Project kick-off: take-up bearing unit with frame

Our belt conveyor customers tension and track their belts at the tail pulley. They want a ready-made unit that carries one end of the pulley shaft, bolts to the conveyor's side and lets a fitter move that end to tighten the belt. Two go on each conveyor. We plan for 3,000 units a year.

**What it must fit**
- Shaft: 50 mm, tolerance h7.
- Conveyor side: six M12 bolts in two rows 192 mm apart, three to a row at 219 mm pitch.
- Grease gun: DIN 71412 head.
- One build must serve the left and right sides.

**What it must do**
- Travel: at least 280 mm along the belt.
- Load on each unit: belt pull up to 5 kN, plus 1 kN of pulley weight.
- Bearing life: 20,000 hours at 200 rpm.
- Adjustment under full pull: one fitter, no more than 100 N on a 250 mm spanner.
- The setting must hold under vibration.
- The conveyor's sides are welded on site, so accept a shaft 1 degree out of square.
- A worn bearing must be exchangeable with hand tools, without cutting or a press, and the rest reused.

**Limits**
- Height: 260 mm.
- Length along the conveyor, in any position: 1,000 mm.
- Mass: 12.5 kg, so that one person can hold it up to the bolts.
- Surroundings: outdoors, with dust and rain. Regreasing every few months is acceptable.

**Cost**
Works cost should stay below €90, bearing included. Processes and suppliers are open.

The designer's answer:

**1. What the belt asks of the unit**

The belt pulls the shaft along the conveyor with 5 kN, all the time. The pulley's weight adds 1 kN downwards. Together they load the bearing with √(5² + 1²) = 5.1 kN.

A shaft that may be 1 degree out of square needs a bearing that swivels. I choose a bought UC210 insert: 50 mm bore, spherical outer ring of 90 mm, two set screws to grip the shaft, dynamic rating 35.1 kN. Its life is (35.1/5.1)³ = 326 million turns, or 27,000 hours at 200 rpm, so the heavier series is not needed. At 3,000 a year, our own bearing tooling would not pay.

**2. Push the housing, don't pull it**

The insert sits in a housing that slides in a frame. A screw moves it. There are three ways to arrange the screw:

- **A screw that stays put, with its nut in the housing.** It would have to run through the shaft's place. Two screws beside the housing avoid that, but must be turned together.
- **A screw at the tail end that pulls.** A collar on its tip would carry 5 kN permanently, and the housing's end wall would bend. The collar rubs at a mean radius of 16 mm, which costs 5,000 × 0.15 × 16 = 12 Nm. With 13 Nm in the thread, that is 25 Nm, or 101 N on the spanner: over the limit.
- **A screw on the belt's side that pushes.** Its flat tip rubs at a mean radius of 6 mm and costs 4.5 Nm. Housing and screw are in compression.

I take the third. The screw comes out of the frame as the housing moves towards it, reaching 879 mm from the frame's far end, which the length limit allows.

**3. A thread that stays where it is left**

The thread is Tr26 x 5, single start. Its lead angle is atan(5/(π × 23.5)) = 3.9 degrees, against a friction angle of 8.8 degrees at a coefficient of 0.15, so belt pull alone does not turn it. The torque is 5,000 × 11.75 × tan 12.7° = 13.2 Nm, plus the tip's 4.5 Nm. That makes 18 Nm, or 71 N at 250 mm, and a plain square end of 21 mm is enough.

The 26 mm diameter is more than buckling needs. It leaves a 20 mm tip with 7 mm of steel on each side of a 6 mm cross pin. A lock nut on the inside of the end plate takes up the thread's play.

The tip must pass through the thread's 21 mm bore, so the collar that drags the housing back is a separate piece, pinned on afterwards.

**4. A frame from stock lengths**

The two sides are rolled angles, 50 x 50 x 6, in S235. One leg bolts to the conveyor and the other stands up to carry a guide rail. A cast frame with 10 mm legs would weigh 6.5 kg in its two sides, against 4.4 kg here, and take the unit past 13 kg. The height limit would allow 60 mm legs, but they add 1 kg, and a 50 mm leg already leaves 13 mm from bolt hole to edge. The cost aim also favours bar that is only sawn and drilled.

The frame and its bolt pattern are symmetrical about the screw. Turned over, the same unit fits the conveyor's other side.

**5. Guides that forgive welding**

Round guide rods in bored holes would need an accuracy that a welded frame does not give cheaply. I use 15 mm square bars in 16 mm grooves, with 1 mm of play before paint. The grooves follow the standard take-up housing for this insert, with floors 102 mm apart. The rails stand 103 mm apart.

Screw, rails and ball row share one plane, 30 mm from the mounting face, so the push has no lever to cock the housing.

**6. The end plate takes the whole pull**

The plate spans 133 mm between the standing legs. Its weakest section, beside the screw hole, is (50 − 26) × 20²/6 = 1,600 mm³.

- Built in at its ends: 5,000 × 133/8/1,600 = 52 N/mm².
- Free to turn at its ends: 104 N/mm².

The truth lies between the two. S355 at 12 mm would carry the pull in both cases, but in the second it would reach 289 N/mm² and yield near 6 kN, or 22 Nm on the screw, where the full pull alone needs 18 Nm. Someone will lean on the spanner, so the plate is 20 mm thick. S355 of that thickness yields at 345 N/mm², so even with its ends free to turn the plate holds 16.6 kN, or 59 Nm. S235 would yield at 38 Nm.

A nut welded outside adds thread length. Plate and nut are tapped together, because two threads cut separately would be out of step. With the screw fully in, the plate's 20 mm of thread is still engaged.

**7. A housing that lets its bearing out**

The housing is grey cast iron. The push squeezes 6 mm of iron between the screw's tip and the bearing's outer ring, which suits the material. Milling it from solid would turn the whole bore into chips; the casting brings the seat to within 4 mm of size and forms the window for the collar. That serves the cost aim.

Two 28 mm slots at the back let the insert enter edgewise and swing into its seat. They lie square to the belt's pull, so the loaded side of the seat stays whole.

**How each piece is made at 3,000 a year**

- Angles: sawn from rolled section, drilled, one corner cropped.
- Rails and tie plate: sawn from bar.
- End plate: laser cut, with its screw hole left small for tapping.
- Frame: MIG welded in a jig, with a 103 mm gauge bar between the rails; painted with the thread masked.
- Screw: turned from 26 mm C45 bar, square milled, cross drilled, zinc plated.
- Nuts and collar: turned from 36 mm hexagon bar.
- Housing: sand cast with draft and fillets; seat turned, grooves milled, holes drilled, painted.
- Bought: insert with its slingers and set screws, spring pin, angled grease nipple, label.

**Order of assembly**

1. Weld a rail to each angle.
2. Set both sides on the gauge bar; weld in the tie plate, end plate and fixed nut.
3. Tap the end plate through the nut, then paint.
4. Swing the insert into the housing and fit the nipple.
5. Slide the housing onto the rails from the open end.
6. Hold collar and lock nut in place, run the greased screw in through the fixed nut, and drive the pin.
7. Wind through the travel and stick on the label.

**Check against the brief**

| Target | Verdict |
| --- | --- |
| Shaft, bolts, grease gun | Met: 50 mm bore; six 15 mm holes for M12, at 219 mm pitch in rows 192 mm apart; DIN 71412 head |
| One build for both sides | Met; on one side the nipple sits below the shaft |
| Travel 280 mm | Met: 307 mm, from the screw's head on the fixed nut to the lock nut on the end plate |
| 5 kN and 1 kN | To be tested: the plate is below yield by calculation, the welds need a proof load |
| 20,000 h | Met by calculation: 27,000 h |
| 100 N on the spanner | Met by calculation: 71 N, or 73 N with the pulley's weight rubbing on a rail |
| Holding under vibration | To be tested |
| 1 degree out of square | Met if the rails are welded within 1 mm of one plane: that uses 0.5 of the insert's 2 degrees |
| Bearing exchange | Met: the unit is unbolted and drawn off the shaft, and the insert swings out through the frame's open back |
| Height 260 mm | Met: 233 mm |
| Length 1,000 mm | Met: 879 mm at most |
| Mass 12.5 kg | Met: 11.6 kg |
| Dust and rain | To be tested; lip seals, slingers, paint and zinc serve it |
| €90 | Not costed; stock sections, the bought insert and the near-size casting serve it |

**Trade-offs I accept, and one risk still open**

- The end plate can still be bent. With its ends free to turn, it yields near 16.6 kN, or 59 Nm on the screw. That is 235 N on a 250 mm spanner, which a fitter's full weight or a long pipe can pass. The spanner must not be lengthened or leant on. Someone will do it all the same, so this stays open: before release, the torque on the square must be limited. A stronger plate alone would pass the overload on to the bearing, whose static rating is 23.2 kN.
- At the open end of the travel, 70 of the housing's 84 mm of groove are on the rails.
- The lock nut must be run back by hand before the screw is wound out.
- The pulley's weight rests where a slot removes the rear half of the seat. I accept this for 1 kN, not for the belt's pull: even if only the 28 x 8 mm of seat left in front of the slot carries it, the pressure is 4.5 N/mm², which is little for cast iron.

design.py (build123d, millimetres) builds the pieces and their assembly, and ends with product, the parts list, where each made piece names the folder of its shop programs. Its other words: bodies: what moves as one, the first standing still; joins: how the copies of a body hold; joints: a tree, each at 0 in the pose drawn; after: joints that move first; holds_by: the pair that keeps a setting, or hand, or load; stops: copies that meet at the end of a range; couples: gears, screws, belts and cables; order: each copy with the way it comes from, and how far; show: about six seconds of the product at work; stands: false if it is held, hung or bolted down; mounted: what a wall, door or bench holds; part_of: the larger machine; carries: the load of its use; yearly: how many are made in a year; spec: the ratings, loads, sizes and flows of such a product; turn: leaves its place by turning.

FILE: design.py
"""Take-up bearing unit in a side-mounted frame: 50 mm bore, 300 mm of travel."""

from math import cos, radians, sin, tan

from build123d import *


# Frame. Its mounting face is y = 0 and its open end x = 0.
FRAME_L, FRAME_H = 520, 233
LEG, LEG_T, ROOT_R, TOE_R = 50, 6, 7, 3.5  # rolled angle EN 10056 L 50 x 50 x 6
CROP = 10
BOLT_D, BOLT_X, BOLT_PITCH, BOLT_ROWS, BOLTS = 15, 22, 219, 192, 3  # clearance for M12
END_T, END_TOE = 20, 8
TIE_W = 50
RAIL, RAIL_X, RAIL_L = 15, 62, 395
LABEL_W, LABEL_H, LABEL_T, LABEL_X = 28, 50, 0.2, 12
AXIS_Y, AXIS_Z = 30, FRAME_H / 2
ANGLE_L = FRAME_L - END_T
GAP = FRAME_H - 2 * LEG
BOLT_GAUGE = (BOLT_ROWS - GAP) / 2

# Screw and nuts: ISO 2904 Tr26 x 5, right hand
THREAD_D, PITCH, FLANK, CREST_PLAY, FLANK_PLAY = 26, 5, 15, 0.25, 0.1
SCREW_L, NECK_D, NECK_L, HEAD_L, SQUARE, SQUARE_L = 431, 20, 8, 39, 21, 25
THREAD_BEVEL = 3  # both ends of the thread are bevelled to below its root
TIP_D, TIP_L, TIP_PLAY = 20, 20, 0.1
COLLAR_AT = 4  # from the tip; the collar stays clear of the shoulder, so the pin alone places it
NUT_AF, NUT_T, COLLAR_T = 36, 14, 15
NUT_BEVEL, NUT_MOUTH, NUT_LAND, NUT_OVER = 30, 27, 35, 43  # the bevels run out to these diameters
PIN_D, PIN_L, PIN_SINK, PIN_ANGLE = 6, 35, 7, 30
EDGE = 1
EDGE_BREAK = 0.25  # on the cut edges of screw and angles, which are too long to tumble
NUT_BORE = THREAD_D - PITCH
THREAD_END = SCREW_L - HEAD_L - NECK_L
SQUARE_AT, SQUARE_D, SQUARE_LAND = SCREW_L - SQUARE_L, THREAD_D - 2 * EDGE_BREAK, SQUARE - 2 * EDGE_BREAK
SQUARE_DROP = (SQUARE_D - SQUARE_LAND) / 2 * tan(radians(NUT_BEVEL))  # the square's end is bevelled like a nut
PIN_AT = COLLAR_AT + COLLAR_T / 2

# Housing: JIS B 1559 take-up housing T210, grooves 16 wide with floors 102 apart
SHAFT_X = 109
HOUSING_H, HOUSING_T, SHOE_L, HUB_R = 116, 35, 84, 57
NOSE, NOSE_H, NOSE_WALL, NOSE_HOLE, BULGE_R = 88, 78, 16, 29, 23
WINDOW_W, WINDOW_H = 19, 49
GROOVE_W, GROOVE_FLOORS = 16, 102
DRAFT, CORNER_R, BLEND_R, CAST_R = 1.5, 3, 6, 1.5
MOUTH_R = 47.5
SEAT_W, SEAT_STOCK, SEAT_PLAY = 22, 4, 0.02
SLOT_W, SLOT_R, SLOT_ROOT, SLOT_ANGLE = 28, 47, 2, 90  # loading slots at the back, square to the belt's pull
GREASE_Z, GREASE_W, GREASE_R = 6.5, 3, 46  # grease groove round the seat
NIPPLE_D, NIPPLE_ANGLE, NIPPLE_BEND = 6, 150, 67
NIPPLE_TAP, NIPPLE_DRILL, PASSAGE_D = 7, 9, 2.5
PAD_X = NOSE - NOSE_WALL - WINDOW_W - 2  # spot face that the screw's tip pushes on

# Bought insert: UC210, ISO 9628, for a shaft of 50 h7. Its z runs from the ball row to the front.
BORE, SPHERE_D, OUTER_W, INNER_W, INNER_BACK, INNER_D = 50, 90, 24, 51.6, 19, 61
RECESS_D, RING_EDGE, INNER_EDGE = 80, 0.5, 1.5
SLINGER_D, SLINGER_Z, SLINGER_T, SLINGER_BEND = 79, 13, 2.5, 1.5
SET_D, SET_PITCH, SET_L, SET_IN, SET_ANGLES = 10, 1.25, 8, 10, (0, 120)
RADIAL_PLAY, SLINGER_GRIP, SLINGER_GAP, OIL_HOLE, OIL_DEPTH = 0.02, 0.05, 0.1, 2, 6
STOP_D, STOP_R, STOP_Z, STOP_ASIDE = 3, 46, -6.5, 6  # the pin that stands in a loading slot
INNER_FRONT = INNER_W - INNER_BACK
SET_Z = INNER_FRONT - SET_IN

# How the screw and the lock nut stand turned, and where the turning parts lie along x
SCREW_TURN, LOCK_TURN = -10, -20
SCREW_X = SHAFT_X + PAD_X
LOCK_X = ANGLE_L - NUT_T

BASE = (Align.CENTER, Align.CENTER, Align.MIN)
TOP = (Align.CENTER, Align.CENTER, Align.MAX)
FROM_X = (Align.MIN, Align.CENTER)
CORNER = (Align.MIN, Align.MIN)
UPRIGHT = Rot(90, 0, 0)


def angle_section():
    with BuildSketch() as section:
        Rectangle(LEG, LEG_T, align=CORNER)
        Rectangle(LEG_T, LEG, align=CORNER)
        fillet([v for v in section.vertices() if min(v.X, v.Y) > 1 and max(v.X, v.Y) > LEG - 1], TOE_R)
        fillet(section.vertices().sort_by_distance((LEG_T, LEG_T, 0))[0], ROOT_R)
    return section.sketch


def make_upper_angle():
    """The heel runs along x; the bolted leg lies along y."""
    with BuildPart() as angle:
        with BuildSketch(Plane.YZ):
            add(angle_section())
        extrude(amount=ANGLE_L)
        with BuildSketch():
            Polygon((0, LEG), (0, LEG - CROP), (CROP, LEG), align=None)
            with Locations((BOLT_X, BOLT_GAUGE)), GridLocations(BOLT_PITCH, 0, BOLTS, 1, align=FROM_X):
                Circle(BOLT_D / 2)
        extrude(amount=LEG, mode=Mode.SUBTRACT)
    return angle.part


def make_lower_angle():
    return mirror(make_upper_angle(), Plane.YZ)


def make_rail():
    with BuildPart() as rail:
        with BuildSketch(Plane.YZ):
            Rectangle(RAIL, RAIL)
        extrude(amount=RAIL_L)
    return rail.part


END_OUTLINE = [(-FRAME_H / 2, 0), (FRAME_H / 2, 0), (FRAME_H / 2, END_TOE), (GAP / 2 + LEG_T, LEG),
               (-GAP / 2 - LEG_T, LEG), (-FRAME_H / 2, END_TOE)]


def make_end_plate():
    """The hole is tapped through the fixed nut after welding, so that plate and nut have one thread"""
    with BuildPart() as plate:
        with BuildSketch():
            Polygon(*END_OUTLINE, align=None)
            with Locations((0, AXIS_Y)):
                Circle(THREAD_D / 2, mode=Mode.SUBTRACT)
        extrude(amount=END_T)
    return plate.part


def make_tie_plate():
    with BuildPart() as plate:
        with BuildSketch():
            Rectangle(TIE_W, GAP, align=FROM_X)
        extrude(amount=LEG_T)
    return plate.part


def make_label():
    with BuildPart() as label:
        with BuildSketch():
            RectangleRounded(LABEL_W, LABEL_H, EDGE, align=FROM_X)
        extrude(amount=LABEL_T)
    return label.part


def groove_width(r, inside=False):
    """Width of the thread's groove at radius r, in the screw or inside a nut."""
    from_pitch_line = r - (THREAD_D - PITCH / 2) / 2
    return PITCH / 2 + FLANK_PLAY + 2 * tan(radians(FLANK)) * (-from_pitch_line if inside else from_pitch_line)


def groove_turn(root, mouth, flare=0):
    """One turn of the thread's groove, starting on the x axis; beyond mouth it opens at 45 degrees by flare."""
    flank = [(r, groove_width(r, root > mouth) / 2) for r in (root, mouth)]
    if flare:
        flank.append((mouth + flare, flank[-1][1] + flare))
    with BuildPart() as turn:
        with BuildSketch(Plane.XZ):
            Polygon(*[(r, -z) for r, z in flank], *flank[::-1], align=None)
        with BuildLine():
            Helix(PITCH, PITCH, THREAD_D / 2)
        sweep(is_frenet=True)
    return turn.part


def make_adjusting_screw():
    """The tip is at z = 0."""
    tip, crest, neck = (TIP_D - TIP_PLAY) / 2, THREAD_D / 2, NECK_D / 2
    groove = groove_turn(NUT_BORE / 2 - CREST_PLAY, crest - EDGE_BREAK, 2 * EDGE_BREAK)
    with BuildPart() as screw:
        with BuildSketch(Plane.XZ) as half:
            Polygon((0, 0), (tip, 0), (tip, TIP_L), (crest, TIP_L + THREAD_BEVEL), (crest, THREAD_END - THREAD_BEVEL), (neck, THREAD_END),
                    (neck, SCREW_L - HEAD_L), (crest, SCREW_L - HEAD_L), (crest, SQUARE_AT - EDGE_BREAK), (SQUARE_D / 2, SQUARE_AT),
                    (SQUARE_D / 2, SCREW_L - SQUARE_DROP), (SQUARE_LAND / 2, SCREW_L), (0, SCREW_L), align=None)
            chamfer([half.vertices().sort_by_distance(p)[0] for p in ((tip, 0, 0), (crest, SCREW_L - HEAD_L, 0))], EDGE)
        revolve(axis=Axis.Z)
        with BuildSketch(Plane.XY.offset(SCREW_L)):
            Circle(THREAD_D)
            Rectangle(SQUARE, SQUARE, mode=Mode.SUBTRACT)
        extrude(amount=-SQUARE_L, mode=Mode.SUBTRACT)
        with Locations(Pos(0, 0, PIN_AT) * Rot(0, 0, PIN_ANGLE) * UPRIGHT):
            Hole(PIN_D / 2)
        with Locations([(0, 0, n * PITCH) for n in range(TIP_L // PITCH - 1, THREAD_END // PITCH + 1)]):
            add(groove, mode=Mode.SUBTRACT)
    return screw.part


def hexagon(thick, bore, mouth):
    """A slice of hexagon bar, bored, with bevelled corners and countersunk to mouth; two flats face along y."""
    slope = tan(radians(NUT_BEVEL))
    sink, drop = (mouth - bore) / 2 * slope, (NUT_OVER - NUT_LAND) / 2 * slope
    with BuildPart() as blank:
        with BuildSketch():
            RegularPolygon(NUT_AF / 2, 6, major_radius=False)
        extrude(amount=thick)
        with BuildSketch(Plane.XZ):
            Polygon((bore / 2, sink), (mouth / 2, 0), (NUT_LAND / 2, 0), (NUT_OVER / 2, drop), (NUT_OVER / 2, thick - drop),
                    (NUT_LAND / 2, thick), (mouth / 2, thick), (bore / 2, thick - sink), align=None)
        revolve(axis=Axis.Z, mode=Mode.INTERSECT)
    return blank.part


def nut_start(x, turn):
    """Where the groove crosses the x axis in a nut that stands at x, turned so far, on the screw."""
    return (SCREW_X - x + PITCH / 2 + PITCH * (turn - SCREW_TURN) / 360) % PITCH


def nut(start):
    blank, groove = hexagon(NUT_T, NUT_BORE, NUT_MOUTH), groove_turn(THREAD_D / 2 + CREST_PLAY, NUT_BORE / 2 - 0.5)
    with BuildPart() as threaded:
        add(blank)
        with Locations([(0, 0, start + n * PITCH) for n in range(-2, NUT_T // PITCH + 2)]):
            add(groove, mode=Mode.SUBTRACT)
    return threaded.part


def make_fixed_nut():
    return nut(nut_start(FRAME_L, 0))


def make_lock_nut():
    return nut(nut_start(LOCK_X, LOCK_TURN))


def make_collar():
    blank = hexagon(COLLAR_T, TIP_D, TIP_D + 2 * EDGE)
    with BuildPart() as collar:
        add(blank)
        with Locations(Pos(0, -NUT_AF / 2, COLLAR_T / 2) * UPRIGHT):
            CounterSinkHole(PIN_D / 2, PIN_SINK / 2, counter_sink_angle=90)
    return collar.part


def make_cross_pin():
    with BuildPart() as pin:
        with BuildSketch():
            Circle(PIN_D / 2)
            Circle(0.3 * PIN_D, mode=Mode.SUBTRACT)
            Rectangle(PIN_D, PIN_D / 10, align=FROM_X, mode=Mode.SUBTRACT)
        extrude(amount=PIN_L)
    return pin.part


def housing_casting():
    """The housing as it leaves the sand, parted at z = 0; the nose points along x."""
    window_x, cast_r, face = NOSE - NOSE_WALL - WINDOW_W / 2, SPHERE_D / 2 - SEAT_STOCK, HOUSING_T / 2
    with BuildPart() as casting:
        with BuildSketch() as plan:
            Rectangle(SHOE_L, HOUSING_H)
            Rectangle(NOSE, NOSE_H, align=FROM_X)
            Circle(HUB_R)
            fillet([v for v in plan.vertices() if abs(v.Y) < NOSE_H / 2 + 1 and v.X < NOSE - 1], BLEND_R)
            fillet([v for v in plan.vertices() if abs(v.Y) > HOUSING_H / 2 - 1 or v.X > NOSE - 1], CORNER_R)
        extrude(amount=BULGE_R + 1, taper=DRAFT)
        # The nose wall swells round the screw hole
        with BuildSketch(Plane.YZ.offset(window_x)) as above:
            with Locations((0, face)):
                Rectangle(2 * HOUSING_H, BULGE_R, align=(Align.CENTER, Align.MIN))
            Circle(BULGE_R, mode=Mode.SUBTRACT)
            fillet([v for v in above.vertices() if abs(v.X) < BULGE_R], BLEND_R)
        extrude(amount=NOSE, mode=Mode.SUBTRACT)
        with Locations((window_x, 0, face)):
            Box(2 * NOSE, 2 * HOUSING_H, BULGE_R, align=(Align.MAX, Align.CENTER, Align.MIN), mode=Mode.SUBTRACT)
        with BuildSketch(), Locations((window_x, 0)):
            RectangleRounded(WINDOW_W, WINDOW_H, CORNER_R)
        extrude(amount=BULGE_R + 1, taper=-DRAFT, mode=Mode.SUBTRACT)
        tops = casting.faces().filter_by(lambda f: f.bounding_box().min.Z > face - 0.1)
        sides = [e for f in casting.faces() - tops for e in f.edges()]
        fillet([e for e in tops.edges() if e in sides], CAST_R)
        # Cast bore with a flared mouth
        with BuildSketch(Plane.XZ) as bore:
            Polygon((0, 0), (cast_r, 0), (cast_r + 0.5, SEAT_W / 2), (MOUTH_R - 1, SEAT_W / 2), (MOUTH_R, face), (0, face), align=None)
            fillet(bore.vertices().sort_by_distance((MOUTH_R, SEAT_W / 2, 0))[0], CAST_R)
        revolve(axis=Axis.Z, mode=Mode.SUBTRACT)
        mirror(about=Plane.XY)
        # Loading slots, through which the insert goes in edgewise as far as the seat's middle
        with BuildPart(mode=Mode.SUBTRACT) as slots:
            with BuildSketch():
                RectangleRounded(2 * SLOT_R, SLOT_W, CORNER_R, rotation=SLOT_ANGLE)
            extrude(amount=-face, taper=-DRAFT)
            fillet(slots.edges().group_by(Axis.Z)[-1], SLOT_ROOT)
    return casting.part


def make_housing():
    casting = housing_casting()
    with BuildPart() as housing:
        add(casting)
        # Spherical seat and its grease groove
        with BuildSketch(Plane.XZ):
            Circle((SPHERE_D + SEAT_PLAY) / 2)
            with Locations((0, GREASE_Z)):
                Rectangle(GREASE_R, GREASE_W, align=FROM_X)
            Rectangle(SPHERE_D, SEAT_W + 2, align=FROM_X, mode=Mode.INTERSECT)
        revolve(axis=Axis.Z, mode=Mode.SUBTRACT)
        # Guide grooves
        with BuildSketch(Plane.YZ), GridLocations(GROOVE_FLOORS + GROOVE_W, 0, 2, 1):
            Rectangle(GROOVE_W, GROOVE_W)
        extrude(amount=SHOE_L, both=True, mode=Mode.SUBTRACT)
        with Locations(Plane.YZ.offset(NOSE)):
            Hole(NOSE_HOLE / 2, NOSE - PAD_X)
        with Locations(Pos(0, 0, GREASE_Z) * Rot(0, 0, NIPPLE_ANGLE) * Plane.YZ.offset(HUB_R).location):
            Hole(NIPPLE_D / 2, NIPPLE_TAP)
            Hole((NIPPLE_D - 1) / 2, NIPPLE_DRILL)
            Hole(PASSAGE_D / 2, HUB_R - GREASE_R + 1)
    return housing.part


def make_grease_nipple():
    """Angled nipple with a DIN 71412 head; the thread points to -z. Its passage and check ball are left undrawn"""
    with BuildPart() as nipple:
        with BuildSketch():
            RegularPolygon(4.5, 6, major_radius=False, rotation=30)
        extrude(amount=10)
        chamfer(nipple.edges().group_by(Axis.Z)[-1], 1)
        Cylinder(NIPPLE_D / 2, 5.5, align=TOP)
        head = Plane(Pos(0, 0, 5.5) * Rot(0, NIPPLE_BEND, 0) * Plane.XZ.location)
        with BuildSketch(head):
            Polygon((0, 0), (3, 0), (3, 6.5), (2.3, 7.5), (2.3, 9), (3.25, 10.5), (3.25, 11.5), (2, 13.5), (0.9, 13.5), (0.9, 12.5), (0, 12.5), align=None)
        revolve(axis=Axis(head.origin, head.y_dir))
    return nipple.part


def radial(r, z, angle=0):
    """A place at radius r and height z whose own z points away from the axis."""
    return Rot(0, 0, angle) * Pos(r, 0, z) * Rot(0, 90, 0)


def make_outer_ring():
    """The insert's fixed part, with its grease hole and stop pin. Balls, cage and lip seals are left undrawn"""
    with BuildPart() as ring:
        with BuildSketch(Plane.XZ) as section:
            Circle(SPHERE_D / 2)
            Rectangle(SPHERE_D, OUTER_W, align=FROM_X, mode=Mode.INTERSECT)
            Rectangle(INNER_D + RADIAL_PLAY, OUTER_W, mode=Mode.SUBTRACT)
            with GridLocations(0, 2 * (SLINGER_Z - SLINGER_T - SLINGER_GAP) + OUTER_W, 1, 2):
                Rectangle(RECESS_D, OUTER_W, mode=Mode.SUBTRACT)
            chamfer([v for v in section.vertices() if abs(v.Y) > OUTER_W / 2 - 1 and v.X < RECESS_D / 2 + 1], RING_EDGE)
        revolve(axis=Axis.Z)
        with Locations(radial(SPHERE_D / 2, GREASE_Z, NIPPLE_ANGLE)):
            Hole(OIL_HOLE / 2, OIL_DEPTH)
        with Locations(radial(STOP_R, STOP_Z, SLOT_ANGLE - STOP_ASIDE)):
            Cylinder(STOP_D / 2, STOP_D, align=TOP)
    return ring.part


def make_inner_ring():
    with BuildPart() as ring:
        with BuildSketch(Plane.XZ) as section:
            with Locations((BORE / 2, -INNER_BACK)):
                Rectangle((INNER_D - BORE) / 2, INNER_W, align=CORNER)
            chamfer(section.vertices(), INNER_EDGE)
        revolve(axis=Axis.Z)
        with Locations([radial(0, SET_Z, a) for a in SET_ANGLES]):
            Cylinder(SET_D / 2, INNER_D, align=BASE, mode=Mode.SUBTRACT)
    return ring.part


def make_slinger():
    """The insert's black shield, which turns with the inner ring; its face is z = 0."""
    with BuildPart() as slinger:
        Cylinder(SLINGER_D / 2, SLINGER_T, align=TOP)
        fillet(slinger.edges().sort_by(Axis.Z)[-1], SLINGER_BEND)
        Hole((INNER_D - SLINGER_GRIP) / 2)
    return slinger.part


def make_set_screw():
    """Supplied in the insert; the cup point is at z = 0. Its knurl is left undrawn"""
    with BuildPart() as screw:
        Cylinder(SET_D / 2, SET_L, align=BASE)
        chamfer(screw.edges().sort_by(Axis.Z)[0], 2)
        chamfer(screw.edges().sort_by(Axis.Z)[-1], 0.8)
        Cone(2.8, 0, 1.6, align=BASE, mode=Mode.SUBTRACT)
        with BuildSketch(Plane.XY.offset(SET_L)):
            RegularPolygon(2.5, 6, major_radius=False)
        extrude(amount=-4, mode=Mode.SUBTRACT)
    return screw.part


def on_screw(x, turn):
    """A place on the screw's axis whose own z points along it."""
    return Pos(x, -AXIS_Y, AXIS_Z) * Rot(turn, 0, 0) * Rot(0, 90, 0)


UNIT = Pos(SHAFT_X, -AXIS_Y, AXIS_Z) * UPRIGHT
SIDES = [UNIT, UNIT * Rot(180, 0, 0)]

if __name__ == "__main__":
    rail, slinger, set_screw = make_rail(), make_slinger(), make_set_screw()
    assembly = Compound(children=[
        Pos(0, 0, LEG) * UPRIGHT * Rot(0, 0, 180) * make_lower_angle(),  # Lower angle-1
        Pos(0, 0, FRAME_H - LEG) * UPRIGHT * make_upper_angle(),  # Upper angle-1
        *[Pos(RAIL_X, -AXIS_Y, AXIS_Z + side * (GAP - RAIL) / 2) * rail for side in (-1, 1)],  # Rail
        Pos(ANGLE_L, 0, AXIS_Z) * Rot(0, 90, 0) * Rot(0, 0, 180) * make_end_plate(),  # End plate-1
        Pos(0, 0, AXIS_Z) * UPRIGHT * make_tie_plate(),  # Tie plate-1
        Pos(LABEL_X, -LEG_T, AXIS_Z) * UPRIGHT * make_label(),  # Label-1
        on_screw(FRAME_L, 0) * make_fixed_nut(),  # Fixed nut-1
        on_screw(LOCK_X, LOCK_TURN) * make_lock_nut(),  # Lock nut-1
        on_screw(SCREW_X, SCREW_TURN) * make_adjusting_screw(),  # Adjusting screw-1
        on_screw(SCREW_X + COLLAR_AT, SCREW_TURN + PIN_ANGLE) * make_collar(),  # Collar-1
        on_screw(SCREW_X + PIN_AT, SCREW_TURN + PIN_ANGLE) * Pos(0, PIN_L / 2, 0) * UPRIGHT * make_cross_pin(),  # Cross pin-1
        UNIT * make_housing(),  # Housing-1
        UNIT * radial(HUB_R, GREASE_Z, NIPPLE_ANGLE) * Rot(0, 0, 165) * make_grease_nipple(),  # Grease nipple-1
        UNIT * make_outer_ring(),  # Outer ring-1
        UNIT * make_inner_ring(),  # Inner ring-1
        *[UNIT * radial(BORE / 2, SET_Z, a) * set_screw for a in SET_ANGLES],  # Set screw
        *[side * Pos(0, 0, SLINGER_Z) * slinger for side in SIDES],  # Slinger
    ])

PAINT = "#465a6e paint"
INSERT = "insert ball bearing UC210, 50 x 90 x 51.6, C 35.1 kN, C0 23.2 kN, greased, with lip seals, slingers, stop pin and set screws"
CENTRE, ALONG, FRONT, BACK = [SHAFT_X, -AXIS_Y, AXIS_Z], [1, 0, 0], [0, -1, 0], [0, 1, 0]
BELT_PULL, PULLEY_WEIGHT = 5000, 1000  # newtons on one unit
STOP_SWING = 16  # of the stop pin, from the middle of its slot to either side
SHOWN = 50 * 360
LOCK_RUN = (SHAFT_X + NOSE - LOCK_X) * 360 / PITCH  # the lock nut spins along the screw as far as the housing's nose
LOCK_BACK = LOCK_RUN + 90  # for the whole travel it is left a quarter turn short of there
# Travel ends where the screw's head meets the fixed nut, and where the lock nut, carried by the screw, meets the end plate
RUN_IN = FRAME_L + NUT_T - ((NUT_MOUTH - THREAD_D) / 2 + EDGE) * tan(radians(NUT_BEVEL)) - (SCREW_X + SCREW_L - HEAD_L)
RUN_OUT = -LOCK_BACK * PITCH / 360


def outward(angle, length=1):
    """A way in the plane of the balls."""
    return [length * cos(radians(angle)), 0, length * sin(radians(angle))]


def grease_way(r):
    return Vector(SHAFT_X, -AXIS_Y - GREASE_Z, AXIS_Z) + Vector(outward(NIPPLE_ANGLE, r))


def copies(name, count):
    return [f"{name}-{n + 1}" for n in range(count)]


def put(name, way, travel, **more):
    return {"put": [name], "from": way, "travel": travel, **more}


def made(name, material, finish):
    return {name: {"folder": name.lower().replace(" ", "_"), "material": material, "finish": finish}}


product = {
    "name": "Take-up bearing unit with frame",
    "yearly": 3000,
    "pieces": {
        **made("Lower angle", "mild steel S235", PAINT),
        **made("Upper angle", "mild steel S235", PAINT),
        **made("Rail", "mild steel S235", PAINT),
        **made("End plate", "structural steel S355", PAINT),
        **made("Tie plate", "mild steel S235", PAINT),
        **made("Fixed nut", "mild steel S235", PAINT),
        **made("Lock nut", "mild steel S235", "zinc steel"),
        **made("Adjusting screw", "steel C45", "zinc steel"),
        **made("Collar", "mild steel S235", "zinc steel"),
        **made("Housing", "cast iron", PAINT),
        "Outer ring": {"bought": INSERT, "material": "bearing steel 100Cr6", "finish": "steel", "grams": 420},
        "Inner ring": {"bought": INSERT, "material": "bearing steel 100Cr6", "finish": "steel", "grams": 350,
                       "threads": [{"male": False, "d": SET_D, "pitch": SET_PITCH, "from": radial(BORE / 2, SET_Z, a).position,
                                    "to": radial(INNER_D / 2, SET_Z, a).position} for a in SET_ANGLES]},
        "Slinger": {"bought": INSERT, "material": "steel", "finish": "blackened steel", "grams": 11},
        # The set screws stand where they meet the conveyor's shaft, which is no part of the unit
        "Set screw": {"bought": INSERT, "material": "steel", "finish": "blackened steel", "grams": 4,
                      "threads": [{"male": True, "d": SET_D, "pitch": SET_PITCH, "from": [0, 0, 0], "to": [0, 0, SET_L]}]},
        "Label": {"bought": "self-adhesive polyester label 28 x 50", "material": "PET", "finish": "white plastic"},
        "Cross pin": {"bought": "spring pin ISO 8752 6 x 35", "material": "spring steel", "finish": "blackened steel"},
        "Grease nipple": {"bought": "grease nipple M6x1 taper, angled 67 degrees, head to DIN 71412", "material": "brass", "finish": "brass",
                          "threads": [{"male": True, "d": NIPPLE_D, "pitch": 1, "from": [0, 0, 0], "to": [0, 0, -5.5]}]},
    },
    "bodies": {
        "frame": ["Lower angle-1", "Upper angle-1", "Rail-1", "Rail-2", "End plate-1", "Tie plate-1", "Fixed nut-1", "Label-1"],
        "housing": ["Housing-1", "Grease nipple-1"],
        "screw": ["Adjusting screw-1", "Collar-1", "Cross pin-1"],
        "lock nut": ["Lock nut-1"],
        "outer ring": ["Outer ring-1"],
        "inner ring": ["Inner ring-1", *copies("Slinger", 2), *copies("Set screw", 2)],
    },
    "joins": [
        # MIG fillet welds, the rails stitched in three places and the nut welded on all but its front flat; the beads are left undrawn
        *[[plate, angle, "weld"] for plate in ("End plate-1", "Tie plate-1") for angle in ("Lower angle-1", "Upper angle-1")],
        ["Rail-1", "Lower angle-1", "weld"], ["Rail-2", "Upper angle-1", "weld"], ["Fixed nut-1", "End plate-1", "weld"],
        ["Label-1", "Tie plate-1", "glue"],
        ["Cross pin-1", "Collar-1", "press"], ["Cross pin-1", "Adjusting screw-1", "press"],
        *[[slinger, "Inner ring-1", "press"] for slinger in copies("Slinger", 2)],
    ],
    "joints": [
        {"name": "take-up", "type": "slide", "on": "frame", "moves": "housing", "at": CENTRE, "axis": ALONG,
         "range": [RUN_IN, RUN_OUT], "after": {"lock": LOCK_BACK}},
        {"name": "screw", "type": "hinge", "on": "housing", "moves": "screw", "at": [SCREW_X + TIP_L, -AXIS_Y, AXIS_Z], "axis": ALONG,
         "range": [RUN_IN * 360 / PITCH, RUN_OUT * 360 / PITCH], "after": {"lock": LOCK_BACK}, "holds_by": ["Lock nut-1", "End plate-1"]},
        {"name": "lock", "type": "screw", "on": "screw", "moves": "lock nut", "at": [LOCK_X, -AXIS_Y, AXIS_Z], "axis": ALONG,
         "pitch": PITCH, "range": [LOCK_RUN, 0]},
        # The conveyor's shaft sets the insert's tilt; 2 degrees is its rating, and the seat lets it swing further
        {"name": "align", "type": "ball", "on": "housing", "moves": "outer ring", "at": CENTRE, "axis": FRONT,
         "range": {"tilt": [-2, 2], "lean": [-2, 2], "turn": [STOP_ASIDE - STOP_SWING, STOP_ASIDE + STOP_SWING]}, "holds_by": "load"},
        {"name": "shaft", "type": "hinge", "on": "outer ring", "moves": "inner ring", "at": CENTRE, "axis": FRONT},
    ],
    "stops": [
        {"joint": "lock", "at": LOCK_RUN, "between": ["Lock nut-1", "Housing-1"]},
        {"joint": "lock", "at": 0, "between": ["Lock nut-1", "End plate-1"]},
        {"joint": "take-up", "at": RUN_IN, "between": ["Adjusting screw-1", "Fixed nut-1"]},
        {"joint": "take-up", "at": RUN_OUT, "between": ["Lock nut-1", "End plate-1"]},
    ],
    "couples": [
        {"follows": "take-up", "drive": "screw", "ratio": PITCH / 360, "between": ["Fixed nut-1", "Adjusting screw-1"]},
    ],
    "order": [
        {"put": ["Lower angle-1"]},
        put("Rail-1", [0, 0, 1], 20),
        {"group": "upper side", "steps": [{"put": ["Upper angle-1"]}, put("Rail-2", [0, 0, -1], 20)]},
        # A gauge bar between the rails keeps them 1 wider apart than the housing's groove floors while the plates are welded
        put("Tie plate-1", [0, 0, 1], 20),
        put("@upper side", [0, 0, 1], 20),
        put("End plate-1", ALONG, 20),
        put("Fixed nut-1", ALONG, 30),
        {"group": "unit", "steps": [
            {"put": ["Housing-1"]},
            {"put": ["Outer ring-1", "Inner ring-1", *copies("Slinger", 2), *copies("Set screw", 2)], "from": BACK, "travel": 75,
             "turn": {"at": CENTRE, "axis": outward(SLOT_ANGLE), "angle": 90}},
            put("Grease nipple-1", outward(NIPPLE_ANGLE), 10),
        ]},
        put("@unit", [-1, 0, 0], 210),
        put("Collar-1", FRONT, 50),
        put("Lock nut-1", FRONT, 50),
        # Thread, tip and rails are greased as the screw goes in
        put("Adjusting screw-1", ALONG, 380, lead=PITCH, at=CENTRE),
        put("Cross pin-1", [0, -cos(radians(SCREW_TURN + PIN_ANGLE)), -sin(radians(SCREW_TURN + PIN_ANGLE))], 45),
        put("Label-1", FRONT, 60),
    ],
    "show": [
        {"move": {"lock": -SHOWN}, "seconds": 1},
        {"move": {"screw": SHOWN}, "seconds": 2},
        {"move": {"shaft": 720}, "seconds": 1.2, "steady": True},
        {"move": {"screw": 0}, "seconds": 1.5},
        {"move": {"lock": 0}, "seconds": 0.8},
    ],
    "stands": False,
    "mounted": ["Lower angle-1", "Upper angle-1"],
    "part_of": "belt conveyor",
    "carries": [{"on": ["Inner ring-1"], "newtons": BELT_PULL, "way": ALONG, "at": CENTRE}],
    "spec": {
        "size": [SCREW_X + SCREW_L, AXIS_Y + INNER_FRONT, FRAME_H],
        "grams": 11600,
        "mates": [["Inner ring-1", f"UC210 bore {BORE}"], ["Lower angle-1", f"holes {BOLT_PITCH}"], ["Upper angle-1", f"holes {BOLT_PITCH}"],
                  ["Adjusting screw-1", f"spanner {SQUARE}"], ["Grease nipple-1", "grease gun DIN 71412"]],
        # The arm works through a spanner: 18 Nm at full belt pull, or about 70 N on 250 mm
        "work": [{"drive": "screw", "by": "arm", "out": "take-up", "travel": 300, "newtons": BELT_PULL}],
        "loads": [{"on": "Inner ring-1", "newtons": BELT_PULL, "way": ALONG, "at": CENTRE},
                  {"on": "Inner ring-1", "newtons": PULLEY_WEIGHT, "way": [0, 0, -1], "at": CENTRE}],
        # The insert's lips let surplus grease out at about 1 bar, whatever the gun gives
        "flows": [{"of": "grease", "bar": 1, "bore": OIL_HOLE, "in": grease_way(HUB_R - NIPPLE_TAP), "out": grease_way(SPHERE_D / 2 - OIL_DEPTH + 1)}],
    },
}
